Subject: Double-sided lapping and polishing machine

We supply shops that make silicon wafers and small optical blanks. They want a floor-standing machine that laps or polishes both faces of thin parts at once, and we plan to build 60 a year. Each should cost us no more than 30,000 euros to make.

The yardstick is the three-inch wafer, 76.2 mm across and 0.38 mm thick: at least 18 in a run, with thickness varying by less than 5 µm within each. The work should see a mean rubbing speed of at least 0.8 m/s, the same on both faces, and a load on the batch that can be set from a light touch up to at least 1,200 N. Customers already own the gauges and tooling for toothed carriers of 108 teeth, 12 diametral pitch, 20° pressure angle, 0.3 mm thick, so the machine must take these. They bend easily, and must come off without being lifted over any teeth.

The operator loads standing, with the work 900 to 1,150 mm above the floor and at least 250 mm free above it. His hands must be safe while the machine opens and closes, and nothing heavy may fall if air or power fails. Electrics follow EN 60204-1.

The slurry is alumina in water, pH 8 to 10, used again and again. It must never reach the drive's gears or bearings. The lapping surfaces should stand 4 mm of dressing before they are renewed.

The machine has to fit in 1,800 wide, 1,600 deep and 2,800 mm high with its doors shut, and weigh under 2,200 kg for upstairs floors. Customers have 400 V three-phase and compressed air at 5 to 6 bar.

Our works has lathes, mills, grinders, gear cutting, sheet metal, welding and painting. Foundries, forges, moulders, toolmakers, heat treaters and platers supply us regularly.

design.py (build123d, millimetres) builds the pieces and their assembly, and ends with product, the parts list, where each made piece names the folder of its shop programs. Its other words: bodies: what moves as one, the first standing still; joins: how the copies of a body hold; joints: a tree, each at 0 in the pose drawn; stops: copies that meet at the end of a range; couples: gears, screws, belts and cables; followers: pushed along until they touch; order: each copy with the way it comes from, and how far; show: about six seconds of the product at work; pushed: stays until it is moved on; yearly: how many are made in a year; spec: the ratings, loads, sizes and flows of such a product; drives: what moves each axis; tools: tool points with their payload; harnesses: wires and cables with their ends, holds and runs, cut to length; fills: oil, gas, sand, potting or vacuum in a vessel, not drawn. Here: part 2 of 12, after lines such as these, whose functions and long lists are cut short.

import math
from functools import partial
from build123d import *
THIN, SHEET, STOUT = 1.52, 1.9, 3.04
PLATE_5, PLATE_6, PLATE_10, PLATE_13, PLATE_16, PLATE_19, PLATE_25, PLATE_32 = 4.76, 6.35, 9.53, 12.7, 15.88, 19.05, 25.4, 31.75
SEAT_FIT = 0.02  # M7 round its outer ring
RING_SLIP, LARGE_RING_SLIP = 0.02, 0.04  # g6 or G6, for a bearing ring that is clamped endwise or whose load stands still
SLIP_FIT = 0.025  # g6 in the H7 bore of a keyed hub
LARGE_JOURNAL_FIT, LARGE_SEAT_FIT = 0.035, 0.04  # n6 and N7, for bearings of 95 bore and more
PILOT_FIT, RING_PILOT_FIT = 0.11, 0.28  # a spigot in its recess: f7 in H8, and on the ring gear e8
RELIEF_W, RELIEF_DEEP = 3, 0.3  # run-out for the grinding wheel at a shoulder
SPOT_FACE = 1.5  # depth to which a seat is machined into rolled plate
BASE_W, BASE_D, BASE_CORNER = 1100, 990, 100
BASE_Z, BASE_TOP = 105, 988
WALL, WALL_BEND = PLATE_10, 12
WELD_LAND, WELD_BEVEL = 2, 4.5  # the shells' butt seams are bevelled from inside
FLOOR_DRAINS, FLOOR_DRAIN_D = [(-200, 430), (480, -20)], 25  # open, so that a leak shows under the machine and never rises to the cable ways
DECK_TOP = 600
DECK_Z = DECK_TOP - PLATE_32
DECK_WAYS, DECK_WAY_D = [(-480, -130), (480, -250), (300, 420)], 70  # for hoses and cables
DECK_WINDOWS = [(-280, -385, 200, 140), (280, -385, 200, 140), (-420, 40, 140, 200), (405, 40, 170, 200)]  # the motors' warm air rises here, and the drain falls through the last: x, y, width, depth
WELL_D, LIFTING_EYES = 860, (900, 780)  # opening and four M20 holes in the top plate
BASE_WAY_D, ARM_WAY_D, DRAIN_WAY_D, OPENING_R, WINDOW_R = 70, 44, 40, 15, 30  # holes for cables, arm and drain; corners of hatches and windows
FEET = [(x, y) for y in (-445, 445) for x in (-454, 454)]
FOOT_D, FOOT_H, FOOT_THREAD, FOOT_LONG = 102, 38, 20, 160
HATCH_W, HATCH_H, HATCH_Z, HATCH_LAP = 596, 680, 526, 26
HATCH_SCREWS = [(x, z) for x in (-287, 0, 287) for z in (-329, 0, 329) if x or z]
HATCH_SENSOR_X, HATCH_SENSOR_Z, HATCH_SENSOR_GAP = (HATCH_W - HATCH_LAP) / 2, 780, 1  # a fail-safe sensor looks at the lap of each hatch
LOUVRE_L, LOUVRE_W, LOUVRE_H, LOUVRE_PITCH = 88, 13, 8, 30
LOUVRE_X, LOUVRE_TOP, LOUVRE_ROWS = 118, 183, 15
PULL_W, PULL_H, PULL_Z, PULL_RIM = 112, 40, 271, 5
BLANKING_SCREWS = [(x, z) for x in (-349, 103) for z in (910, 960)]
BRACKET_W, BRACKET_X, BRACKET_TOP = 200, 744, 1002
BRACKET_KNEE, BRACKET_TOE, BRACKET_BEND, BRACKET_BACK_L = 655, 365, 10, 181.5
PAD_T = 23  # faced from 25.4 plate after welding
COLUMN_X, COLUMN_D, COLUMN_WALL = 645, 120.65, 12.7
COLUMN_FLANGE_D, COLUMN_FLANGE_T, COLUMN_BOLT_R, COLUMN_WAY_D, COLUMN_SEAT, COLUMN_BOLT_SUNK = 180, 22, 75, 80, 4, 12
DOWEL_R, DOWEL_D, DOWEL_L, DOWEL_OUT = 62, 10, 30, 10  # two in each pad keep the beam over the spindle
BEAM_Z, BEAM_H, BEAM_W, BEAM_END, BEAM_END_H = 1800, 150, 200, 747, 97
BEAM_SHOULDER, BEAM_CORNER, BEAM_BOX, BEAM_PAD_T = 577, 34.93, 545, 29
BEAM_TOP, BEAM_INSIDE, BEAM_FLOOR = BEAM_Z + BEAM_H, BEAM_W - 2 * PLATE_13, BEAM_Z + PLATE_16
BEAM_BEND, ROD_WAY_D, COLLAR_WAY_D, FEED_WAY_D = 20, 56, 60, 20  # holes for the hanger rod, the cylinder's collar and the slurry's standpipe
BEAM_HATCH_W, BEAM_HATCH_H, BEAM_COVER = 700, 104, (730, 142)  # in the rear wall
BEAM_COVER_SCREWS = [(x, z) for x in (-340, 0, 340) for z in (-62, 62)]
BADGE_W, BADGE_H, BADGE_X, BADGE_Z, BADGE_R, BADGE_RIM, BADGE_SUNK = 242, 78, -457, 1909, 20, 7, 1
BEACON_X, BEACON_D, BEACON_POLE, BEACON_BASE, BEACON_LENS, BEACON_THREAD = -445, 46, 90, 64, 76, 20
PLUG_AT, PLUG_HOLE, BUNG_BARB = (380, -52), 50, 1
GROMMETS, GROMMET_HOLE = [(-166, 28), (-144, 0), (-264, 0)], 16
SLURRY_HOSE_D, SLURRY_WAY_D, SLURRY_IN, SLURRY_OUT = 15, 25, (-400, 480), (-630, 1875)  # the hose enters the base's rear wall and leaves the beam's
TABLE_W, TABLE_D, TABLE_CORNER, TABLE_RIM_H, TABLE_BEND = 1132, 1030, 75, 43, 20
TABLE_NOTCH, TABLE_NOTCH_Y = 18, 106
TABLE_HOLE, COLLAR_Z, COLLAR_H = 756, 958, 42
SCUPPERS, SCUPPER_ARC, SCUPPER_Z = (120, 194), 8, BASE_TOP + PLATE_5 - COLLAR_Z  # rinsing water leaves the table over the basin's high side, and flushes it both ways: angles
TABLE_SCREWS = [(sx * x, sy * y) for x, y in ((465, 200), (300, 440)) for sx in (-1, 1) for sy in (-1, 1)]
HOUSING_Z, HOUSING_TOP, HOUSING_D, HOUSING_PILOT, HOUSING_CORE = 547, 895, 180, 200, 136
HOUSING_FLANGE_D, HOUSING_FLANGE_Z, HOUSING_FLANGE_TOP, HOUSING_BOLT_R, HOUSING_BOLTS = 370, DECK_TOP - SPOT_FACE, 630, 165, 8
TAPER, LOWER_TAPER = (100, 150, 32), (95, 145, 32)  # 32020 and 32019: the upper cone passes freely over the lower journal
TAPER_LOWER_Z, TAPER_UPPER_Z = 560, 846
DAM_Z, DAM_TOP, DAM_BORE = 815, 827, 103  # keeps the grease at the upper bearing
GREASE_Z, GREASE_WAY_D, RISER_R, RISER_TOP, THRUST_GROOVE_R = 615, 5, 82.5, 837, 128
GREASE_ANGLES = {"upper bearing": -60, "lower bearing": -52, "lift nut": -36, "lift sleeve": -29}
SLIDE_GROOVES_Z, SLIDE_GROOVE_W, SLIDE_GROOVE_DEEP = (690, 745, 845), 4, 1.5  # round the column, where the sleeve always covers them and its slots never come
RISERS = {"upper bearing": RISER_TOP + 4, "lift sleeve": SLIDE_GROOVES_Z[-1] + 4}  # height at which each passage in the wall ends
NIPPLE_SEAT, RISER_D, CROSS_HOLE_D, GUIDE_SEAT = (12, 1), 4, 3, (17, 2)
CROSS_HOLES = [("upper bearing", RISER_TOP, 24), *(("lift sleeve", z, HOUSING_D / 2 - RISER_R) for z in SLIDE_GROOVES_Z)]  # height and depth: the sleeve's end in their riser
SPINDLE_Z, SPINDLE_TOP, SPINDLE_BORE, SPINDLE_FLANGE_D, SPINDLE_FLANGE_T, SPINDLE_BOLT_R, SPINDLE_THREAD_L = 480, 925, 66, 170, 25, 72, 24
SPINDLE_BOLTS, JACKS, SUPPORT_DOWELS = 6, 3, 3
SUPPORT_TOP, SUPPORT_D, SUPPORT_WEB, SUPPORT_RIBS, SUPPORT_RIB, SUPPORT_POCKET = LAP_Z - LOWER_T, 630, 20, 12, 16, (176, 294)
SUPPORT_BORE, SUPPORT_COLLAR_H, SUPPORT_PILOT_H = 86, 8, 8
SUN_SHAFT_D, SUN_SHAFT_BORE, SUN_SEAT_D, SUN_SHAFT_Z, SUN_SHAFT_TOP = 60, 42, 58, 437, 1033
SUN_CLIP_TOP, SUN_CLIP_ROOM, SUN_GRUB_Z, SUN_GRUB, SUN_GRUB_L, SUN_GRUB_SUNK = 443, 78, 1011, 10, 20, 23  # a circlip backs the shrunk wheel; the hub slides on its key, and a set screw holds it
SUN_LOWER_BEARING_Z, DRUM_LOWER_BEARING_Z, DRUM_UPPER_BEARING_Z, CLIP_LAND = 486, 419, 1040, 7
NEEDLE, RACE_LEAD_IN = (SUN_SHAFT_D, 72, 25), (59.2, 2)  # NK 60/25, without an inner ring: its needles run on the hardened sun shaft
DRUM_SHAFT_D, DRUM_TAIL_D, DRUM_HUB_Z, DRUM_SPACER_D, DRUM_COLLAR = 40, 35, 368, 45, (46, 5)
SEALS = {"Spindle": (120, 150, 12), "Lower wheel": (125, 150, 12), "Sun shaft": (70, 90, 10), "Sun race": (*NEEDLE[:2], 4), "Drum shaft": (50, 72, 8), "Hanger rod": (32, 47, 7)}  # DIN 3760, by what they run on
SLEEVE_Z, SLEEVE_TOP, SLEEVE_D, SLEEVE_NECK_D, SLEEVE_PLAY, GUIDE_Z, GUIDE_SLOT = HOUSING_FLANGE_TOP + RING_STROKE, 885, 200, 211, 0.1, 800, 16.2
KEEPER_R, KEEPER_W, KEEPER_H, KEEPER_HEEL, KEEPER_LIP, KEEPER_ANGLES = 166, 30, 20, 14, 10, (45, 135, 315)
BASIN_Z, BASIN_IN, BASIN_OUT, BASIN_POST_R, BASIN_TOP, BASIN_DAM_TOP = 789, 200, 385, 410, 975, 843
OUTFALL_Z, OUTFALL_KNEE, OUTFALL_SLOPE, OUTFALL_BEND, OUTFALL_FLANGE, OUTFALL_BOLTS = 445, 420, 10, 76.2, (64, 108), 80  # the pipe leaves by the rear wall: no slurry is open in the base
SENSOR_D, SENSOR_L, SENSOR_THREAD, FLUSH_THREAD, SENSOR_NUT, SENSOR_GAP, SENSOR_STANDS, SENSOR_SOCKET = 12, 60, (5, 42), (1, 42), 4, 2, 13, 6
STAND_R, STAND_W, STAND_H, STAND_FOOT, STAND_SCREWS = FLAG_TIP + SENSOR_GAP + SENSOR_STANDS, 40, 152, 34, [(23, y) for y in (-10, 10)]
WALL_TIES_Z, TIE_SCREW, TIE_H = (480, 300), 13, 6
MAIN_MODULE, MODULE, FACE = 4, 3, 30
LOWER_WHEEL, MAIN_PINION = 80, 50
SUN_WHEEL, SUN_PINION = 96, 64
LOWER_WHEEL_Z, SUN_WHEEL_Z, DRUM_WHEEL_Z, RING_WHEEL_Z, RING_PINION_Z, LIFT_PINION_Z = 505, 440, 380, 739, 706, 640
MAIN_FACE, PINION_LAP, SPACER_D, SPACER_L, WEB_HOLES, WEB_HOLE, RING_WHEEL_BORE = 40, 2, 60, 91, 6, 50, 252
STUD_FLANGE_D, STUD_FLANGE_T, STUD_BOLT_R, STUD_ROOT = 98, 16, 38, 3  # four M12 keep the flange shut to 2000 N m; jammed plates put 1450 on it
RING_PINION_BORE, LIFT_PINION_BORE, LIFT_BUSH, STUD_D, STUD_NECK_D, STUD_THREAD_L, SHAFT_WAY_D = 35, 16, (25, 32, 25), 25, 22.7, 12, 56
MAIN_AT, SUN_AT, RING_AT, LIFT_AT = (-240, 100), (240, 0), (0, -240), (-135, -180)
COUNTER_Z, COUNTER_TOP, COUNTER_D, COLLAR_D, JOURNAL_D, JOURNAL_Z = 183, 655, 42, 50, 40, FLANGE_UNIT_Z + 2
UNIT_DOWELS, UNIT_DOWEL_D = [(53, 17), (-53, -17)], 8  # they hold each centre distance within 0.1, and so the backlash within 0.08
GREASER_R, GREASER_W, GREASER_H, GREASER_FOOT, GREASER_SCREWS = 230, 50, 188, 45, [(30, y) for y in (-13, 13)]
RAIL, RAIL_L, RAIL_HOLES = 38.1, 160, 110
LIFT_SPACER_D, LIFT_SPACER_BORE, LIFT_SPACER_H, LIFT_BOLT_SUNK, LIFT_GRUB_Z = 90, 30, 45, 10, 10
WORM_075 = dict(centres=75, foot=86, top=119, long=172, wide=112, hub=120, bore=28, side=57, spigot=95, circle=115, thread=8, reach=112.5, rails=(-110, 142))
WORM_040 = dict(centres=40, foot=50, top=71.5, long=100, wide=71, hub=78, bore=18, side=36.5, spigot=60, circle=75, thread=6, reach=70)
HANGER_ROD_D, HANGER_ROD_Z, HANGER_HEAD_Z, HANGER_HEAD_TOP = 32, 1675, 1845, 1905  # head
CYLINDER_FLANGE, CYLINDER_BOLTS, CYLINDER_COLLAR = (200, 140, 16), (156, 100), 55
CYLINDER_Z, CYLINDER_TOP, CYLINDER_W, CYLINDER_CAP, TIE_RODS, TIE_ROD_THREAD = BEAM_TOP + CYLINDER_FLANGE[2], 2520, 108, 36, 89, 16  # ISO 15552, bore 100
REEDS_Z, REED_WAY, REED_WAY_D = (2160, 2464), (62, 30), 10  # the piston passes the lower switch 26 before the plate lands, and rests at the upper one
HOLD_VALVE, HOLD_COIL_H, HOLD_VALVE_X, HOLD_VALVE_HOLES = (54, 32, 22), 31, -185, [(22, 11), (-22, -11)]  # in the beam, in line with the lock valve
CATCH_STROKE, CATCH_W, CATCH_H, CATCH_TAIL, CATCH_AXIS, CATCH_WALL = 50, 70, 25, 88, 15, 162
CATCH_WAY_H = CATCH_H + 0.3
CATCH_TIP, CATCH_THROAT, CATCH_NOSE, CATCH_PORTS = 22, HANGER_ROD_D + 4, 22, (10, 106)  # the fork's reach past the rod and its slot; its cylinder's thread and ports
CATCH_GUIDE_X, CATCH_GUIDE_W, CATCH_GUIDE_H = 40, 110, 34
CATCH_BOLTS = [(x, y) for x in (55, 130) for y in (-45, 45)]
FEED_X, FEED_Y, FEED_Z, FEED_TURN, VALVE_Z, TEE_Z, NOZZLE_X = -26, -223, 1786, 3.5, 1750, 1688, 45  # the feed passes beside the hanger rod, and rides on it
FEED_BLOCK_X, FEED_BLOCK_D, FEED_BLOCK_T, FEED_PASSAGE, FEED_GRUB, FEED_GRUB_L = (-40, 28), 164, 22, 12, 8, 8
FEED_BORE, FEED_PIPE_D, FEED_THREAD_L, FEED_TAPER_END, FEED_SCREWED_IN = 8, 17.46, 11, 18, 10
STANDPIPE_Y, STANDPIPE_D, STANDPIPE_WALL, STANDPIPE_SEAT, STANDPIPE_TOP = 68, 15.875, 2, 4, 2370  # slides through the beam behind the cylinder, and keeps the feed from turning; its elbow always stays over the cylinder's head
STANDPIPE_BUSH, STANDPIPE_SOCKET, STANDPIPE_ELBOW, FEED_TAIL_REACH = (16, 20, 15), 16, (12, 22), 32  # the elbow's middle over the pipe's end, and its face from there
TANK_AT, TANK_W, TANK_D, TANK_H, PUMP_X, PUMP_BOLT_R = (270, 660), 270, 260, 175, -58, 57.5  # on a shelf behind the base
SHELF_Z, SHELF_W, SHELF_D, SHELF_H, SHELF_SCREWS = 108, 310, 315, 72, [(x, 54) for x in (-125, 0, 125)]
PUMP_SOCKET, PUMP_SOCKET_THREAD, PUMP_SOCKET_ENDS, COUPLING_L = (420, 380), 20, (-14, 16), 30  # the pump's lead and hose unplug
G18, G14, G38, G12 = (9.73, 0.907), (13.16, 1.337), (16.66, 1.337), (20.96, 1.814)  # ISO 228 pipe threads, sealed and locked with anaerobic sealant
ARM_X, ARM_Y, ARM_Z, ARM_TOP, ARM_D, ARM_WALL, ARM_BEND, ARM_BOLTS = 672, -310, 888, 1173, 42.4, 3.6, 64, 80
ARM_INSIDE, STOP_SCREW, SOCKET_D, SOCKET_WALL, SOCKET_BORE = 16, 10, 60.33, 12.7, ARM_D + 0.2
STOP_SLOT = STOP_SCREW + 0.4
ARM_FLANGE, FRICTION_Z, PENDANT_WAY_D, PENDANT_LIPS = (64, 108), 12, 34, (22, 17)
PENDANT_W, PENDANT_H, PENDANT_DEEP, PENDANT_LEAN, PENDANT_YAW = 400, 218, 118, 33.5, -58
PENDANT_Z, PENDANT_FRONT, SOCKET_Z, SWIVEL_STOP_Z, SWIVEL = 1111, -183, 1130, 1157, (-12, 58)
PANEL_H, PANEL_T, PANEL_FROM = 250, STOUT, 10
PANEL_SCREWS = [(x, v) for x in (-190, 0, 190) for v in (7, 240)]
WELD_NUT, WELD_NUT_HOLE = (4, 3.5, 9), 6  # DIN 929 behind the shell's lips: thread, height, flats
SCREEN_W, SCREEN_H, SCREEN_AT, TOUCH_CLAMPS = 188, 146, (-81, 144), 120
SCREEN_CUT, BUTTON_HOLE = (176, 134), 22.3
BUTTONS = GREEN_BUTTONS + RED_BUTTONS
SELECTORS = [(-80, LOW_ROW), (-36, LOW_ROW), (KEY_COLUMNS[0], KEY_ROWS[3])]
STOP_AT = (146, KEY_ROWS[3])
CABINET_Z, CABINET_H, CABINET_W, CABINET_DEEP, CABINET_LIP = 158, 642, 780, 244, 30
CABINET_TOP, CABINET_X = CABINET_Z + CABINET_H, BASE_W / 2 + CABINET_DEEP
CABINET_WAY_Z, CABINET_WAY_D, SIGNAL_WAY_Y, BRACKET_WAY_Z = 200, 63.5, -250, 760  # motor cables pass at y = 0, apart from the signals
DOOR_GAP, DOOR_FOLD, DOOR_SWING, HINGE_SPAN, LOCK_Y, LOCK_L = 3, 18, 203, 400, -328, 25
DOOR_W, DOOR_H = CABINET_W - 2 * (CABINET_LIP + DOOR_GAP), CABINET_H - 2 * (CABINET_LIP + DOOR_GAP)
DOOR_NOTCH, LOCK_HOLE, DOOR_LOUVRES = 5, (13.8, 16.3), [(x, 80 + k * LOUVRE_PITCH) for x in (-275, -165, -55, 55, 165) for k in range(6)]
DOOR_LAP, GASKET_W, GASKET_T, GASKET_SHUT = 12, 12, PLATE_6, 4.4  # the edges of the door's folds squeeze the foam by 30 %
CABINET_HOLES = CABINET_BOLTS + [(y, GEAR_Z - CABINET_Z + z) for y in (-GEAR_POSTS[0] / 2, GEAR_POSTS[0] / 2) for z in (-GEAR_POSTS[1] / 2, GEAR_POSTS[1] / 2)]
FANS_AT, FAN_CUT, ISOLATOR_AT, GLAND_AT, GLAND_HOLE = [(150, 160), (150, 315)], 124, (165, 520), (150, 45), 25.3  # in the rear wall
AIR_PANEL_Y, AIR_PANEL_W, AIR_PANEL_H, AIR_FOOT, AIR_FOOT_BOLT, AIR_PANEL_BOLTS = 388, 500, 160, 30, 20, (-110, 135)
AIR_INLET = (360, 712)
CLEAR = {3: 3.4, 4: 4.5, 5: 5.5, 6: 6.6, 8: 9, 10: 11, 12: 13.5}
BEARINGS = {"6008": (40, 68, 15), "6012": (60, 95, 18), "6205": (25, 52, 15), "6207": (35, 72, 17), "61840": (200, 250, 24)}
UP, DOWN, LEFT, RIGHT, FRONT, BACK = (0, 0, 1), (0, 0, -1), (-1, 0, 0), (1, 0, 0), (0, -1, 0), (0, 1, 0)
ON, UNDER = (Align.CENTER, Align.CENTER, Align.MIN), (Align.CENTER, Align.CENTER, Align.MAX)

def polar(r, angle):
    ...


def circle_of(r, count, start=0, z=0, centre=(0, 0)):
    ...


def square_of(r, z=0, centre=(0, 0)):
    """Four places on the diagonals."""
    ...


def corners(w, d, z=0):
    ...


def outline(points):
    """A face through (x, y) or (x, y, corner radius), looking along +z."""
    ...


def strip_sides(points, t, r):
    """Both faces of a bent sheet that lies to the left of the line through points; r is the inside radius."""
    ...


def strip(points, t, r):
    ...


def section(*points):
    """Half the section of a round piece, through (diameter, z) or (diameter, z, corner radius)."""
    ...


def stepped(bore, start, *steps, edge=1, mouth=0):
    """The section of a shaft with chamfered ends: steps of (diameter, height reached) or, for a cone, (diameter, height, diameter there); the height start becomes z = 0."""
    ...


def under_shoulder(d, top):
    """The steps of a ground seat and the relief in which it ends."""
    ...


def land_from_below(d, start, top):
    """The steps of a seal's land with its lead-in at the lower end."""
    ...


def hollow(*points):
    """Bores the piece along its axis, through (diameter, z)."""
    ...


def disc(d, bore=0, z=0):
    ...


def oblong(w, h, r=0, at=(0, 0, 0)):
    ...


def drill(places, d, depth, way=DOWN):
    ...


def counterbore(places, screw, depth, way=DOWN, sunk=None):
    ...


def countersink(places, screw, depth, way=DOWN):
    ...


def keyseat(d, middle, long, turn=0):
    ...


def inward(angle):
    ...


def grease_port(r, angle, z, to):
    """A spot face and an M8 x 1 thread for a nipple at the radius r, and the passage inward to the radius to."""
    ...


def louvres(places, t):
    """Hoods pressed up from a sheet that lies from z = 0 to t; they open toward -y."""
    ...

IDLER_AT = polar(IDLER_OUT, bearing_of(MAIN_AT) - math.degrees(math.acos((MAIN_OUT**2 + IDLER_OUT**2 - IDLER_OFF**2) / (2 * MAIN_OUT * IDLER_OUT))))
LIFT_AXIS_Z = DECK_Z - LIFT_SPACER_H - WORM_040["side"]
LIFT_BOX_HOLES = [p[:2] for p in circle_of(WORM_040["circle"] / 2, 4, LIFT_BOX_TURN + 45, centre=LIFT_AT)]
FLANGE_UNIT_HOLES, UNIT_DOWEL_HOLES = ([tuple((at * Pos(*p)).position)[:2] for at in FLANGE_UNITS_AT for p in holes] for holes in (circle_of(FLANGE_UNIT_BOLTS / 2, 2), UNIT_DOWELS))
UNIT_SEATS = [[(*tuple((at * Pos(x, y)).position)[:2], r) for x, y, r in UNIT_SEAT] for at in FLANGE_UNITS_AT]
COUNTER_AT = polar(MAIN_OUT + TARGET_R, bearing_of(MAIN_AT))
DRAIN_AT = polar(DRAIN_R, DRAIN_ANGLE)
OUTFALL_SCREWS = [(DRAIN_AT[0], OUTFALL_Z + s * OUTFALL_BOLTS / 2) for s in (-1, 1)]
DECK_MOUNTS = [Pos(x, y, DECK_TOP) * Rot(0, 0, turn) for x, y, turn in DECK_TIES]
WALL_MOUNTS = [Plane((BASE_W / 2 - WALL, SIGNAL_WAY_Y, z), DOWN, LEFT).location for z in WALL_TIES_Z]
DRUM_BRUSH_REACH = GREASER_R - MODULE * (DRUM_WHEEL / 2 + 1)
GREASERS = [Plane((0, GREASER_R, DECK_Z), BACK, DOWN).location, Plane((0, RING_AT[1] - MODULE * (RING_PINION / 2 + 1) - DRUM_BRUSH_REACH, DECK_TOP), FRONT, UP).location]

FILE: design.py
BRUSHES = {
    "Lower wheel": (GREASERS[0], DECK_Z - LOWER_WHEEL_Z - MAIN_FACE / 2, GREASER_R - MAIN_MODULE * (LOWER_WHEEL / 2 + 1)),
    "Sun wheel": (GREASERS[0], DECK_Z - SUN_WHEEL_Z - FACE / 2, GREASER_R - MODULE * (SUN_WHEEL / 2 + 1)),
    "Drum wheel": (GREASERS[0], DECK_Z - DRUM_WHEEL_Z - FACE / 2, DRUM_BRUSH_REACH),
    "Ring pinion": (GREASERS[1], RING_WHEEL_Z + FACE / 2 - DECK_TOP, DRUM_BRUSH_REACH),
}
# Keys of each shaft: diameter, height of the middle, length, and the angle of a second key
SHAFT_KEYS = {
    "Spindle": [(LOWER_TAPER[0], 534, 50)],
    "Sun shaft": [(SUN_SEAT_D, 460, 32), (SUN_SEAT_D, 460, 32, 180), (SUN_SEAT_D, SUN_GRUB_Z, 36)],
    "Drum shaft": [(DRUM_TAIL_D, 390, 36), (DRUM_TAIL_D, 390, 36, 180), (DRUM_SHAFT_D, 1123, 56)],  # the pair bears 95 MPa in lapping, and 285 if the plates jam
    "Main countershaft": [(COUNTER_D, 260, 63), (COUNTER_D, 375, 63), (COUNTER_D, 523.5, 36)],
    "Sun countershaft": [(WORM_075["bore"], 245, 63), (COUNTER_D, 433, 63)],
    "Ring stub shaft": [(WORM_075["bore"], 245, 63), (COUNTER_D, 333, 36)],
    "Ring countershaft": [(COUNTER_D, 396, 36), (RING_PINION_BORE, 740, 50)],
    "Lift shaft": [(WORM_040["bore"], LIFT_AXIS_Z, 40), (LIFT_PINION_BORE, 678, 25)],
}


# ---------------------------------------------------------------- base


def base_inside():
    """The room inside the two shells."""
    w, d, c = BASE_W / 2 - WALL, BASE_D / 2 - WALL, BASE_CORNER - WALL * (2 - math.sqrt(2))
    half = [(w - c, -d), (w, c - d), (w, d - c), (w - c, d)]
    return outline([(s * x, s * y, WALL_BEND) for s in (1, -1) for x, y in half])


WELD_VEES = [[(s * (BASE_W / 2 - WELD_LAND), 0), (s * (BASE_W / 2 - WALL), WELD_BEVEL), (s * (BASE_W / 2 - WALL), -WELD_BEVEL)] for s in (-1, 1)]


def shell(side):
    """Half the base's wall with its hatch; side is -1 in front and 1 behind."""
    w, d, c = BASE_W / 2, BASE_D / 2, BASE_CORNER
    line = [(w, 0), (w, d - c), (w - c, d), (c - w, d), (-w, d - c), (-w, 0)]
    extrude(strip([(side * x, side * y) for x, y in line], WALL, WALL_BEND), BASE_TOP - BASE_Z)
    extrude(Plane.XZ * oblong(HATCH_W - 2 * HATCH_LAP, HATCH_H - 2 * HATCH_LAP, OPENING_R, (0, HATCH_Z - BASE_Z)), d, both=True, mode=Mode.SUBTRACT)
    drill([(x, side * d, HATCH_Z - BASE_Z + z) for x, z in HATCH_SCREWS], 6, WALL, (0, -side, 0))
    drill([(HATCH_SENSOR_X, side * d, HATCH_SENSOR_Z - BASE_Z)], SENSOR_D, WALL, (0, -side, 0))
    drill([(w, y, CABINET_Z - BASE_Z + z) for y, z in CABINET_HOLES if y * side > 0], 8, WALL, LEFT)
    drill([(w, 0, CABINET_WAY_Z - BASE_Z)], BASE_WAY_D, WALL, LEFT)
    drill([(-w, 0, BRACKET_WAY_Z - BASE_Z)], COLUMN_WAY_D, WALL, RIGHT)
    for vee in WELD_VEES:
        extrude(outline(vee), BASE_TOP - BASE_Z, mode=Mode.SUBTRACT)


def make_front_shell():
    with BuildPart() as part:
        shell(-1)
        drill([(x, -BASE_D / 2, z - BASE_Z) for x, z in BLANKING_SCREWS], 6, WALL, BACK)
        drill([(BASE_W / 2, ARM_Y, ARM_Z - BASE_Z)], ARM_WAY_D, WALL, LEFT)
        drill([(BASE_W / 2, ARM_Y, ARM_Z - BASE_Z + s * ARM_BOLTS / 2) for s in (-1, 1)], 8, WALL, LEFT)
        drill([(BASE_W / 2, SIGNAL_WAY_Y, CABINET_WAY_Z - BASE_Z)], BASE_WAY_D, WALL, LEFT)
        drill([(Pos(0, 0, -BASE_Z) * at * Pos(0, TIE_SCREW)).position for at in WALL_MOUNTS], 4, WALL, RIGHT)
    return part.part


def make_rear_shell():
    with BuildPart() as part:
        shell(1)
        drill([(AIR_INLET[0], BASE_D / 2, AIR_INLET[1] - BASE_Z)], G12[0], WALL, FRONT)
        for places, d in (
            ([(DRAIN_AT[0], OUTFALL_Z)], DRAIN_WAY_D),
            (OUTFALL_SCREWS, CLEAR[8]),
            ([SLURRY_IN], SLURRY_WAY_D),
            ([PUMP_SOCKET], PUMP_SOCKET_THREAD),
            ([(TANK_AT[0] + x, SHELF_Z + z) for x, z in SHELF_SCREWS], 8),
        ):
            drill([(x, BASE_D / 2, z - BASE_Z) for x, z in places], d, WALL, FRONT)
    return part.part


def make_floor_plate():
    with BuildPart() as part:
        extrude(base_inside(), PLATE_25)
        drill(FEET, FOOT_THREAD, PLATE_25, UP)
        drill(FLOOR_DRAINS, FLOOR_DRAIN_D, PLATE_25, UP)
    return part.part


DECK_SEATS = [((0, 0), HOUSING_FLANGE_D + 2), (COUNTER_AT, 28)]


def make_deck():
    with BuildPart() as part:
        extrude(base_inside(), PLATE_32)
        for places, d in (
            ([(0, 0)], HOUSING_PILOT),
            (circle_of(HOUSING_BOLT_R, HOUSING_BOLTS, 180 / HOUSING_BOLTS), 12),
            ([MAIN_AT, SUN_AT, RING_AT], SHAFT_WAY_D),
            (FLANGE_UNIT_HOLES, 14),
            (UNIT_DOWEL_HOLES, UNIT_DOWEL_D - SEAT_FIT),
            ([IDLER_AT], STUD_D),
            (circle_of(STUD_BOLT_R, 4, centre=IDLER_AT), CLEAR[12]),
            ([tuple((at * Pos(*p)).position)[:2] for at in GREASERS for p in GREASER_SCREWS], 6),
            ([LIFT_AT], LIFT_BUSH[1]),
            (DECK_WAYS, DECK_WAY_D),
            ([COUNTER_AT], SENSOR_D),
            ([(-x, AIR_PANEL_Y + AIR_FOOT_BOLT) for x in AIR_PANEL_BOLTS], 6),
            (square_of(BASIN_POST_R), 12),
        ):
            drill(places, d, PLATE_32, UP)
        for x, y, w, d in DECK_WINDOWS:
            extrude(oblong(w, d, WINDOW_R, (x, y)), PLATE_32, mode=Mode.SUBTRACT)
        for at, d in DECK_SEATS:
            drill([(*at, PLATE_32)], d, SPOT_FACE)
        for seat in UNIT_SEATS:
            extrude(Pos(0, 0, PLATE_32) * outline(seat), -SPOT_FACE, mode=Mode.SUBTRACT)
        counterbore([(*p, PLATE_32) for p in LIFT_BOX_HOLES], 6, PLATE_32, sunk=LIFT_BOLT_SUNK)
        drill([(-STAND_R - x, y, PLATE_32) for x, y in STAND_SCREWS], 6, 18)
        drill([(Pos(0, 0, -DECK_Z) * at * Pos(0, TIE_SCREW)).position for at in DECK_MOUNTS], 4, 12)
    return part.part


def make_top_plate():
    with BuildPart() as part:
        extrude(base_inside(), PLATE_19)
        drill([(0, 0)], WELL_D, PLATE_19, UP)
        drill(TABLE_SCREWS, 6, PLATE_19, UP)
        drill(corners(*LIFTING_EYES), 20, PLATE_19, UP)
    return part.part


def make_drive_rail():
    with BuildPart() as part:
        Box(RAIL, RAIL_L, RAIL, align=ON)
        drill([(0, s * RAIL_HOLES / 2) for s in (-1, 1)], 12, RAIL, UP)
    return part.part


LEFT_BRACKET = [(0, BRACKET_TOE - BRACKET_TOP), (BRACKET_X - BASE_W / 2, BRACKET_KNEE - BRACKET_TOP), (BRACKET_X - BASE_W / 2, 0)]
RIGHT_BRACKET = [(0, CABINET_TOP + 0.5 - BRACKET_TOP), (CABINET_DEEP, CABINET_TOP + 0.5 - BRACKET_TOP), (BRACKET_X - BASE_W / 2, 0)]
BRACKET_INSIDE = BRACKET_W - 2 * PLATE_13
BRACKET_FLARE = math.degrees(math.atan2(CABINET_X - BRACKET_X, -RIGHT_BRACKET[0][1]))


def make_left_cheek():
    with BuildPart() as part:
        extrude(outline([(0, 0), *LEFT_BRACKET]), PLATE_13)
    return part.part


def make_right_cheek():
    with BuildPart() as part:
        extrude(outline([(0, 0), *RIGHT_BRACKET]), PLATE_13)
    return part.part


def make_left_bracket_back():
    toe, knee, top = (Vector(*p) for p in LEFT_BRACKET)
    way = (knee - toe).normalized()
    start = toe + way * (PLATE_6 * way.Y / way.X)  # its inner edge meets the wall
    with BuildPart() as part:
        extrude(strip([(start.X, start.Y), LEFT_BRACKET[1], (top.X, -PAD_T)], PLATE_6, BRACKET_BEND), BRACKET_INSIDE / 2, both=True)
    return part.part


def make_right_bracket_back():
    with BuildPart() as part:
        Box(PLATE_6, BRACKET_INSIDE, BRACKET_BACK_L, align=(Align.MAX, Align.CENTER, Align.MAX))
    return part.part


def make_column_pad():
    x = COLUMN_X - BASE_W / 2
    with BuildPart() as part:
        Box(BRACKET_X - BASE_W / 2, BRACKET_INSIDE, PAD_T, align=(Align.MIN, Align.CENTER, Align.MAX))
        drill([(x, 0)], COLUMN_WAY_D, PAD_T)
        drill(square_of(COLUMN_BOLT_R, centre=(x, 0)), 12, PAD_T)
        drill(circle_of(DOWEL_R, 2, 90, centre=(x, 0)), DOWEL_D - SEAT_FIT, PAD_T)
    return part.part


def make_hatch_panel():
    with BuildPart() as part:
        extrude(oblong(HATCH_W, HATCH_H, 3), THIN)
        extrude(oblong(PULL_W - 2 * PULL_RIM, PULL_H - 2 * PULL_RIM, at=(0, PULL_Z)), THIN, mode=Mode.SUBTRACT)
        drill(HATCH_SCREWS, CLEAR[6], THIN, UP)
        louvres([(s * LOUVRE_X, LOUVRE_TOP - k * LOUVRE_PITCH) for s in (-1, 1) for k in range(LOUVRE_ROWS)], THIN)
    return part.part


def table_edge():
    """The rear half of the table's edge, set in at the column brackets."""
    w, d, c, n, y = TABLE_W / 2, TABLE_D / 2, TABLE_CORNER, TABLE_NOTCH, TABLE_NOTCH_Y
    right = [(w - n, 0), (w - n, y), (w, y + n + 6), (w, d - c), (w - c, d)]
    return right + [(-x, y) for x, y in right[::-1]]


def make_table_rim():
    with BuildPart() as part:
        extrude(strip(table_edge(), PLATE_6, TABLE_BEND), TABLE_RIM_H)
    return part.part


def make_table():
    inside = strip_sides(table_edge(), PLATE_6, TABLE_BEND)[1][1:-1]
    with BuildPart() as part:
        extrude(outline([(s * x, s * y, r) for s in (1, -1) for x, y, r in inside]), PLATE_5)
        drill([(0, 0)], TABLE_HOLE, PLATE_5, UP)
        drill(TABLE_SCREWS, CLEAR[6], PLATE_5, UP)
    return part.part


def make_table_collar():
    with BuildPart() as part:
        extrude(disc(TABLE_HOLE, TABLE_HOLE - 2 * STOUT), COLLAR_H)
        for angle in SCUPPERS:
            sector = outline([(0, 0), polar(TABLE_HOLE, angle - SCUPPER_ARC / 2), polar(TABLE_HOLE, angle + SCUPPER_ARC / 2)])
            extrude(Pos(0, 0, SCUPPER_Z) * sector, COLLAR_H, mode=Mode.SUBTRACT)
    return part.part


# ---------------------------------------------------------------- columns and beam


def make_column():
    with BuildPart() as part:
        extrude(disc(COLUMN_D, COLUMN_D - 2 * COLUMN_WALL), BEAM_Z - BRACKET_TOP - 2 * (COLUMN_FLANGE_T - COLUMN_SEAT))
    return part.part


def make_column_flange():
    with BuildPart() as part:
        revolve(stepped(COLUMN_WAY_D, 0, (COLUMN_FLANGE_D, COLUMN_FLANGE_T), edge=1.5), Axis.Z)
        drill([(0, 0, COLUMN_FLANGE_T)], COLUMN_D + 0.35, COLUMN_SEAT)
        counterbore(square_of(COLUMN_BOLT_R, COLUMN_FLANGE_T), 12, COLUMN_FLANGE_T, sunk=COLUMN_BOLT_SUNK)
        drill(circle_of(DOWEL_R, 2, 90), DOWEL_D + 2 * SLIP_FIT, DOWEL_OUT + 2, UP)
    return part.part


FEED, STANDPIPE_AT = (tuple(Vector(FEED_X, y).rotate(Axis.Z, FEED_TURN))[:2] for y in (FEED_Y, STANDPIPE_Y))
BEAM_NECK, BEAM_SLOPE = BEAM_END - BEAM_CORNER, (BEAM_H - BEAM_END_H) / (BEAM_END - BEAM_SHOULDER)
BEAM_BACK = [(BEAM_NECK, BEAM_END_H + BEAM_CORNER * BEAM_SLOPE), (BEAM_SHOULDER, BEAM_H), (-BEAM_SHOULDER, BEAM_H), (-BEAM_NECK, BEAM_END_H + BEAM_CORNER * BEAM_SLOPE)]


def beam_profile():
    return outline([(-BEAM_NECK, 0), (BEAM_NECK, 0), *BEAM_BACK])


def make_beam_front():
    with BuildPart() as part:
        extrude(beam_profile(), PLATE_13)
    return part.part


def make_beam_rear():
    with BuildPart() as part:
        extrude(beam_profile(), PLATE_13)
        extrude(oblong(BEAM_HATCH_W, BEAM_HATCH_H, OPENING_R, (0, BEAM_H / 2)), PLATE_13, mode=Mode.SUBTRACT)
        drill([(x, BEAM_H / 2 + z) for x, z in BEAM_COVER_SCREWS], 6, PLATE_13, UP)
        drill([(SLURRY_OUT[0], SLURRY_OUT[1] - BEAM_Z)], SLURRY_WAY_D, PLATE_13, UP)
    return part.part


def make_beam_top():
    """Bent down at both shoulders."""
    with BuildPart() as part:
        extrude(Plane.XZ * strip([(x, z - BEAM_H + PLATE_16) for x, z in BEAM_BACK], PLATE_16, BEAM_BEND), BEAM_INSIDE / 2, both=True)
        for places, d in (([(0, 0)], COLLAR_WAY_D), (corners(*CYLINDER_BOLTS), 12), ([(BEACON_X, 0)], BEACON_THREAD), ([PLUG_AT], PLUG_HOLE), (GROMMETS, GROMMET_HOLE), ([REED_WAY], REED_WAY_D),
                          ([STANDPIPE_AT], FEED_WAY_D)):
            drill(places, d, PLATE_16, UP)
    return part.part


def make_beam_bottom():
    with BuildPart() as part:
        Box(2 * BEAM_BOX, BEAM_INSIDE, PLATE_16, align=ON)
        drill([(0, 0)], ROD_WAY_D, PLATE_16, UP)
        drill([STANDPIPE_AT], FEED_WAY_D, PLATE_16, UP)
        countersink(CATCH_BOLTS, 8, PLATE_16, UP)
        drill([(HOLD_VALVE_X + x, y, PLATE_16) for x, y in HOLD_VALVE_HOLES], 4, 12)
    return part.part


def make_beam_pad():
    """Sits on the column; hoses and cables turn through it into the beam"""
    with BuildPart() as part:
        extrude(oblong(BEAM_NECK - BEAM_BOX, BEAM_INSIDE, at=((BEAM_NECK + BEAM_BOX) / 2 - COLUMN_X, 0)), BEAM_PAD_T)
        drill([(0, 0)], COLUMN_WAY_D, BEAM_PAD_T, UP)
        drill(square_of(COLUMN_BOLT_R), 12, BEAM_PAD_T, UP)
        drill(circle_of(DOWEL_R, 2, 90), DOWEL_D - SEAT_FIT, BEAM_PAD_T, UP)
    return part.part


def make_beam_end():
    """A mitred bar that shuts the box."""
    w = BEAM_W / 2
    with BuildPart() as part:
        extrude(outline([(0, -w), (BEAM_CORNER, BEAM_CORNER - w), (BEAM_CORNER, w - BEAM_CORNER), (0, w)]), BEAM_H)
        split(bisect_by=Plane((BEAM_CORNER, 0, BEAM_END_H), z_dir=(-BEAM_SLOPE, 0, -1)))
    return part.part


def make_beam_cover():
    with BuildPart() as part:
        extrude(oblong(*BEAM_COVER, 3), THIN)
        drill(BEAM_COVER_SCREWS, CLEAR[6], THIN, UP)
    return part.part


def badge_field():
    return oblong(BADGE_W - 2 * BADGE_RIM, BADGE_H - 2 * BADGE_RIM, BADGE_R - BADGE_RIM)


def make_name_plate():
    """A raised rim runs round its field."""
    with BuildPart() as part:
        extrude(oblong(BADGE_W, BADGE_H, BADGE_R), STOUT)
        extrude(Pos(0, 0, STOUT) * badge_field(), -BADGE_SUNK, mode=Mode.SUBTRACT)
    return part.part


def make_cylinder_flange():
    thick = CYLINDER_FLANGE[2]
    with BuildPart() as part:
        extrude(oblong(*CYLINDER_FLANGE[:2], 5), thick)
        drill([(0, 0)], CYLINDER_COLLAR, thick, UP)  # takes the cylinder's centring collar, ISO 15552
        drill(corners(*CYLINDER_BOLTS), CLEAR[12], thick, UP)
        countersink(corners(TIE_RODS, TIE_RODS), 10, thick, UP)
        drill([REED_WAY], REED_WAY_D, thick, UP)  # for the reed switches' leads
        extrude(oblong(FEED_WAY_D, 2 * FEED_WAY_D, FEED_WAY_D / 2, (STANDPIPE_AT[0], STANDPIPE_AT[1] + FEED_WAY_D / 2)), thick, mode=Mode.SUBTRACT)  # notch for the standpipe
    return part.part


def make_catch_fork():
    """Slides under the hanger rod's head while the plate is up"""
    with BuildPart() as part:
        extrude(oblong(CATCH_TAIL + CATCH_TIP, CATCH_W, 4, ((CATCH_TAIL - CATCH_TIP) / 2, 0)), CATCH_H)
        extrude(oblong(2 * CATCH_TIP + CATCH_THROAT, CATCH_THROAT, CATCH_THROAT / 2, (-CATCH_TIP, 0)), CATCH_H, mode=Mode.SUBTRACT)
        drill([(CATCH_TAIL, 0, CATCH_AXIS)], 8, 20, LEFT)
    return part.part


def catch_way():
    """The channel in which the fork slides."""
    end, half = CATCH_TAIL + CATCH_STROKE + 4, CATCH_W / 2 + 0.2
    return outline([(10, -half), (end, -half, 8), (end, half, 8), (10, half)])


def make_catch_guide():
    with BuildPart() as part:
        extrude(oblong(CATCH_WALL - CATCH_GUIDE_X, CATCH_GUIDE_W, at=((CATCH_WALL + CATCH_GUIDE_X) / 2, 0)), CATCH_GUIDE_H)
        extrude(catch_way(), CATCH_WAY_H, mode=Mode.SUBTRACT)
        drill([(CATCH_WALL, 0, CATCH_AXIS)], CATCH_NOSE, 25, LEFT)
        drill(CATCH_BOLTS, 8, 18, UP)
    return part.part


FEED_PASSAGE_L = (FEED_BLOCK_D + FEED_PASSAGE) / 2 + STANDPIPE_Y


def make_feed_block():
    """Set on the hanger rod, so that the nozzles stay just over the trough at every height of the plate."""
    (left, right), top, mouth = FEED_BLOCK_X, FEED_BLOCK_T / 2, [(FEED_X, -FEED_BLOCK_D / 2, 0)]
    with BuildPart() as part:
        extrude(oblong(right - left, FEED_BLOCK_D, at=((left + right) / 2, 0)), top, both=True)
        drill([(0, 0, top)], HANGER_ROD_D + 0.1, FEED_BLOCK_T)
        drill([(right, 0)], FEED_GRUB, right, LEFT)
        drill([(FEED_X, STANDPIPE_Y, top)], STANDPIPE_BUSH[0], STANDPIPE_SEAT)
        drill([(FEED_X, STANDPIPE_Y, top)], FEED_BORE + 2, top)
        drill(mouth, G38[0], 13, BACK)
        drill(mouth, FEED_PASSAGE, FEED_PASSAGE_L, BACK)
    return part.part


STANDPIPE_Z = FEED_Z + FEED_BLOCK_T / 2 - STANDPIPE_SEAT


def make_standpipe():
    with BuildPart() as part:
        extrude(disc(STANDPIPE_D, STANDPIPE_D - 2 * STANDPIPE_WALL), STANDPIPE_TOP - STANDPIPE_Z)
    return part.part


FEED_PIPE_L = -FEED_Y - FEED_BLOCK_D / 2


def make_feed_pipe():
    """Carries valve and nozzles; the larger thread at its root bears a hand's pull on them."""
    root, tip = ([(FEED_BORE, 0), (d - 1.6, 0), (d, 0.8), (d, FEED_THREAD_L + RELIEF_W), (FEED_PIPE_D, FEED_TAPER_END)] for d, _ in (G38, G14))
    with BuildPart() as part:
        revolve(section(*root, *((d, FEED_PIPE_L - z) for d, z in tip[::-1])), Axis.Z)
    return part.part


# ---------------------------------------------------------------- pendant

LEAN = math.tan(math.radians(PENDANT_LEAN))

PENDANT_SIDE = [(PENDANT_FRONT, 0), (PENDANT_FRONT + PENDANT_DEEP, 0), (PENDANT_FRONT + PENDANT_DEEP + LEAN * PENDANT_H, PENDANT_H), (PENDANT_FRONT + LEAN * PENDANT_H, PENDANT_H)]
PENDANT_SEAT = -(PENDANT_FRONT + PENDANT_DEEP) / LEAN  # height at which the arm's axis meets the back


def stop_slot():
    """The sector in which the swivel's stop screw runs"""
    first, last = (PENDANT_YAW + 90 + turn for turn in SWIVEL)
    return [tuple(Vector(r, side * STOP_SCREW / 2).rotate(Axis.Z, angle))[:2] for r, side, angle in ((10, -1, first), (ARM_D, -1, first), (ARM_D, 1, last), (10, 1, last))]


def make_pendant_arm():
    out, high = ARM_X - BASE_W / 2, ARM_TOP - ARM_Z
    with BuildPart() as part:
        with BuildLine(Plane.XZ) as path:
            FilletPolyline((-ARM_INSIDE, 0), (out, 0), (out, high), radius=ARM_BEND)
        sweep(Plane.YZ.offset(-ARM_INSIDE) * disc(ARM_D, ARM_D - 2 * ARM_WALL), path.line)
        extrude(Pos(out, 0, SWIVEL_STOP_Z - ARM_Z) * outline(stop_slot()), STOP_SLOT / 2, both=True, mode=Mode.SUBTRACT)
    return part.part


def make_arm_flange():
    with BuildPart() as part:
        extrude(oblong(*ARM_FLANGE, 12), PLATE_6)
        drill([(0, 0)], ARM_D + 0.3, PLATE_6, UP)
        drill([(0, s * ARM_BOLTS / 2) for s in (-1, 1)], CLEAR[8], PLATE_6, UP)
    return part.part


def make_pendant_socket():
    seat = PENDANT_Z + PENDANT_SEAT - SOCKET_Z
    with BuildPart() as part:
        extrude(disc(SOCKET_D, SOCKET_D - 2 * SOCKET_WALL), seat + 50)
        drill([(0, 0)], SOCKET_BORE, ARM_TOP - SOCKET_Z, UP)
        split(bisect_by=Plane((0, 0, seat), z_dir=(0, 1, -LEAN)))
        for d, z in ((STOP_SCREW, SWIVEL_STOP_Z - SOCKET_Z), (6, FRICTION_Z)):
            drill([(0, SOCKET_D / 2, z)], d, 15, FRONT)
    return part.part


def make_pendant_shell():
    low, high = ((PENDANT_FRONT + LEAN * z, z) for z in (PENDANT_LIPS[0], PENDANT_H - PENDANT_LIPS[1]))
    with BuildPart() as part:
        extrude(Plane.YZ * strip([low, *PENDANT_SIDE, high], SHEET, 2), PENDANT_W / 2 - SHEET, both=True)
        drill([(0, 0, PENDANT_SEAT)], PENDANT_WAY_D, 4, (0, -1, LEAN))
        drill([(PANEL_ON_SHELL * Pos(x, v)).position for x, v in PANEL_SCREWS], WELD_NUT_HOLE, SHEET, (0, 1, -LEAN))
    return part.part


PANEL_ON_SHELL = Pos(0, PENDANT_FRONT) * Rot(90 - PENDANT_LEAN, 0, 0) * Pos(0, PANEL_FROM)


def make_pendant_cheek():
    with BuildPart() as part:
        extrude(outline([(*p, SHEET + 2) for p in PENDANT_SIDE]), SHEET)
    return part.part


def make_pendant_panel():
    with BuildPart() as part:
        extrude(oblong(PENDANT_W - 4, PANEL_H, 3, (0, PANEL_H / 2)), PANEL_T)
        extrude(oblong(*SCREEN_CUT, at=SCREEN_AT), PANEL_T, mode=Mode.SUBTRACT)
        drill([*BUTTONS, *SELECTORS, STOP_AT], BUTTON_HOLE, PANEL_T, UP)  # IEC 60947-5-1, with its notch
        with Locations(*[(x, v + 11) for x, v in BUTTONS + SELECTORS]):
            Box(3.2, 3.9, PANEL_T, align=ON, mode=Mode.SUBTRACT)
        drill(PANEL_SCREWS, CLEAR[4], PANEL_T, UP)
    return part.part


# ---------------------------------------------------------------- electrical cabinet


def make_cabinet_wall():
    w, d = CABINET_W / 2, CABINET_DEEP
    with BuildPart() as part:
        extrude(strip([(d, w - CABINET_LIP), (d, w), (0, w), (0, -w), (d, -w), (d, CABINET_LIP - w)], SHEET, 2), CABINET_H)
        drill([(0, y, z) for y, z in CABINET_HOLES], CLEAR[8], SHEET, RIGHT)
        for at in FANS_AT:
            extrude(Plane.XZ.offset(-w) * oblong(FAN_CUT, FAN_CUT, at=at), SHEET, mode=Mode.SUBTRACT)
        for (x, z), hole in ((ISOLATOR_AT, BUTTON_HOLE), (GLAND_AT, GLAND_HOLE)):
            drill([(x, w, z)], hole, SHEET, FRONT)
        drill([(0, y, CABINET_WAY_Z - CABINET_Z) for y in (0, SIGNAL_WAY_Y)], CABINET_WAY_D, SHEET, RIGHT)
    return part.part


def cabinet_end():
    """A sheet that fills the wall's plan, with a lip folded up along the door."""
    w, d, lip = CABINET_W / 2 - SHEET, CABINET_DEEP - SHEET, CABINET_W / 2 - CABINET_LIP
    half = [(SHEET, w, 2), (d, w, 2), (d, lip + 2), (d - 6, lip + 2)]
    extrude(outline(half + [(p[0], -p[1], *p[2:]) for p in half[::-1]]), SHEET)
    extrude(Plane.XZ * strip([(d - 6, 0), (CABINET_DEEP, 0), (CABINET_DEEP, CABINET_LIP)], SHEET, 2), lip - 0.3, both=True)


def make_cabinet_floor():
    with BuildPart() as part:
        cabinet_end()
    return part.part


def make_cabinet_roof():
    with BuildPart() as part:
        cabinet_end()
        drill([(COLUMN_X - BASE_W / 2, 0)], CABINET_WAY_D, SHEET, UP)
    return part.part


def make_cabinet_door():
    w, h = DOOR_W / 2, DOOR_H / 2
    with BuildPart() as part:
        extrude(Plane.XZ * strip([(w, -DOOR_FOLD), (w, SHEET), (-w, SHEET), (-w, -DOOR_FOLD)], SHEET, 2), h - DOOR_NOTCH, both=True)
        extrude(Plane.YZ * strip([(h, -DOOR_FOLD), (h, SHEET), (-h, SHEET), (-h, -DOOR_FOLD)], SHEET, 2), w - DOOR_NOTCH, both=True)
        with BuildSketch():
            with Locations((LOCK_Y, 0)):
                Circle(LOCK_HOLE[1] / 2)
                Rectangle(LOCK_HOLE[0], 2 * LOCK_HOLE[1], mode=Mode.INTERSECT)
        extrude(amount=SHEET, mode=Mode.SUBTRACT)
        louvres(DOOR_LOUVRES, SHEET)
    return part.part


def make_door_stop():
    """A frame behind the lips: it carries the door's gasket, and the lock's cam goes behind it."""
    with BuildPart() as part:
        extrude(oblong(CABINET_W - 2 * SHEET, CABINET_H - 2 * SHEET), SHEET)
        extrude(oblong(DOOR_W - 2 * DOOR_LAP, DOOR_H - 2 * DOOR_LAP, 5), SHEET, mode=Mode.SUBTRACT)
    return part.part


def make_door_gasket():
    """Lies under the edges of the door's folds."""
    w, h = DOOR_W - SHEET, DOOR_H - SHEET
    with BuildPart() as part:
        extrude(oblong(w + GASKET_W, h + GASKET_W, 5), GASKET_T)
        extrude(oblong(w - GASKET_W, h - GASKET_W, 2), GASKET_T, mode=Mode.SUBTRACT)
    return part.part


# ---------------------------------------------------------------- spindle


def housing_core():
    """The cored room between the two bearings, as (diameter, z) from below."""
    low, dam, dam_top, high = (z - HOUSING_Z for z in (TAPER_LOWER_Z + LOWER_TAPER[2], DAM_Z, DAM_TOP, TAPER_UPPER_Z))
    return [(HOUSING_CORE, low), (HOUSING_CORE, dam, 8), (DAM_BORE, dam), (DAM_BORE, dam_top), (HOUSING_CORE, dam_top, 8), (HOUSING_CORE, high)]


def make_spindle_housing():
    deck, flange, top, way = (z - HOUSING_Z for z in (HOUSING_FLANGE_Z, HOUSING_FLANGE_TOP, HOUSING_TOP, GREASE_Z))
    pilot, column, cup, core, rim = HOUSING_PILOT - PILOT_FIT, HOUSING_D - SLEEVE_PLAY, TAPER[1] - LARGE_SEAT_FIT, housing_core(), HOUSING_FLANGE_D
    lower_cup, seal, lower, nut = LOWER_TAPER[1] - LARGE_SEAT_FIT, TAPER_LOWER_Z - HOUSING_Z, GREASE_ANGLES["lower bearing"], GREASE_ANGLES["lift nut"]
    with BuildPart() as part:
        revolve(section((TAPER[1] + 2, 0), (HOUSING_PILOT - 4, 0), (pilot, 2), (pilot, deck), (rim, deck), (rim, flange - 1), (rim - 2, flange), (column, flange), (column, top - 3), (HOUSING_D - 4, top),
                        (TAPER[1] + 2, top), (cup, top - 2), (cup, core[-1][1]), *core[::-1], (lower_cup, core[0][1]), (lower_cup, seal + 1), (LOWER_TAPER[1] + 1, seal), (cup, seal), (cup, 1)), Axis.Z)
        for z in SLIDE_GROOVES_Z:
            extrude(disc(HOUSING_D, HOUSING_D - 2 * SLIDE_GROOVE_DEEP, z - HOUSING_Z), SLIDE_GROOVE_W / 2, both=True, mode=Mode.SUBTRACT)
        counterbore(circle_of(HOUSING_BOLT_R, HOUSING_BOLTS, 180 / HOUSING_BOLTS, flange), 12, flange - deck)
        drill(circle_of(HOUSING_BOLT_R, 2, 90, flange), 12, flange - deck)  # for lifting eyes and jacking screws
        drill([(*polar(KEEPER_R, a), flange) for a in KEEPER_ANGLES], 8, 20)
        for s in (-1, 1):  # seats of the two screws that guide the lift sleeve
            drill([(s * HOUSING_D / 2, 0, GUIDE_Z - HOUSING_Z)], *GUIDE_SEAT, (-s, 0, 0))
            drill([(s * HOUSING_D / 2, 0, GUIDE_Z - HOUSING_Z)], 10, 24, (-s, 0, 0))
        grease_port(rim / 2, lower, way, HOUSING_CORE / 2 - 1)
        grease_port(rim / 2, nut, way, THRUST_GROOVE_R - 4)
        drill([(*polar(THRUST_GROOVE_R, nut), flange)], RISER_D, flange - way)
        for fed, end in RISERS.items():  # each has a nipple of its own
            grease_port(rim / 2, GREASE_ANGLES[fed], way, RISER_R - 4)
            drill([polar(RISER_R, GREASE_ANGLES[fed])], RISER_D, end - HOUSING_Z, UP)  # rises in the wall
            drill([polar(RISER_R, GREASE_ANGLES[fed])], 6, 14, UP)  # for its plug
        for fed, z, depth in CROSS_HOLES:
            drill([(*polar(HOUSING_D / 2, GREASE_ANGLES[fed]), z - HOUSING_Z)], CROSS_HOLE_D, depth, inward(GREASE_ANGLES[fed]))
    return part.part


def keyseats(shaft, start):
    for d, z, long, *turn in SHAFT_KEYS[shaft]:
        keyseat(d, z - start, long, *turn)


def make_spindle():
    """The hollow shaft of the lower plate; its lower end has the lock nut's thread."""
    d, lower, top = TAPER[0], LOWER_TAPER[0], SPINDLE_TOP - SPINDLE_Z
    (_, upper_d, upper_w), needle, shoulder = BEARINGS["6012"], NEEDLE[1] - SEAT_FIT, SUN_LOWER_BEARING_Z + NEEDLE[2] - SPINDLE_Z
    with BuildPart() as part:
        revolve(stepped(0, SPINDLE_Z, (lower, SPINDLE_Z + SPINDLE_THREAD_L), (lower - 3, LOWER_WHEEL_Z + 3), (lower - SLIP_FIT, TAPER_LOWER_Z), (lower + LARGE_JOURNAL_FIT, TAPER_LOWER_Z + LOWER_TAPER[2] + 4),
                        (lower - 1, TAPER_UPPER_Z - 10), (lower - 1, TAPER_UPPER_Z - 4, d + LARGE_JOURNAL_FIT), *under_shoulder(d + LARGE_JOURNAL_FIT, TAPER_UPPER_Z + TAPER[2]),
                        *land_from_below(SEALS["Spindle"][0], TAPER_UPPER_Z + TAPER[2], SPINDLE_TOP - SPINDLE_FLANGE_T), (SPINDLE_FLANGE_D - PILOT_FIT, SPINDLE_TOP), edge=1.5), Axis.Z)
        hollow((NEEDLE[1] + 2, 0), (needle, 1), (needle, shoulder), (SPINDLE_BORE, shoulder),
               (SPINDLE_BORE, top - upper_w - 6), (SUPPORT_BORE, top - upper_w - 6), (SUPPORT_BORE, top - upper_w), (upper_d + RING_SLIP, top - upper_w), (upper_d + RING_SLIP, top - 1), (upper_d + 2, top))
        drill(circle_of(SPINDLE_BOLT_R, SPINDLE_BOLTS, 0, top), 10, SPINDLE_FLANGE_T)
        drill(circle_of(SPINDLE_BOLT_R, SUPPORT_DOWELS, 90, top), DOWEL_D - SEAT_FIT, SPINDLE_FLANGE_T)
        keyseats("Spindle", SPINDLE_Z)
    return part.part


SUPPORT_UNDERSIDE = [(200, -SUPPORT_PILOT_H), (204, 22, 10), (309, 22, 6), (313, -25, 2), (329, -25, 2), (331, -8, 10), (SUPPORT_D, 6)]  # as cast, from hub to rim; the skirt laps over the bowl's collar


def support_pocket():
    """The cast pocket between two ribs."""
    half, floor = math.radians(180 / SUPPORT_RIBS), SUPPORT_TOP - SPINDLE_TOP - SUPPORT_WEB
    side = [(x, x * math.tan(half) - SUPPORT_RIB / 2 / math.cos(half), 14) for x in SUPPORT_POCKET]
    with BuildPart() as pocket:
        extrude(Pos(0, 0, -10) * outline(side + [(x, -y, r) for x, y, r in side[::-1]]), floor + 10, taper=2)
        fillet(pocket.edges().group_by(Axis.Z)[-1], 6)
    return pocket.part
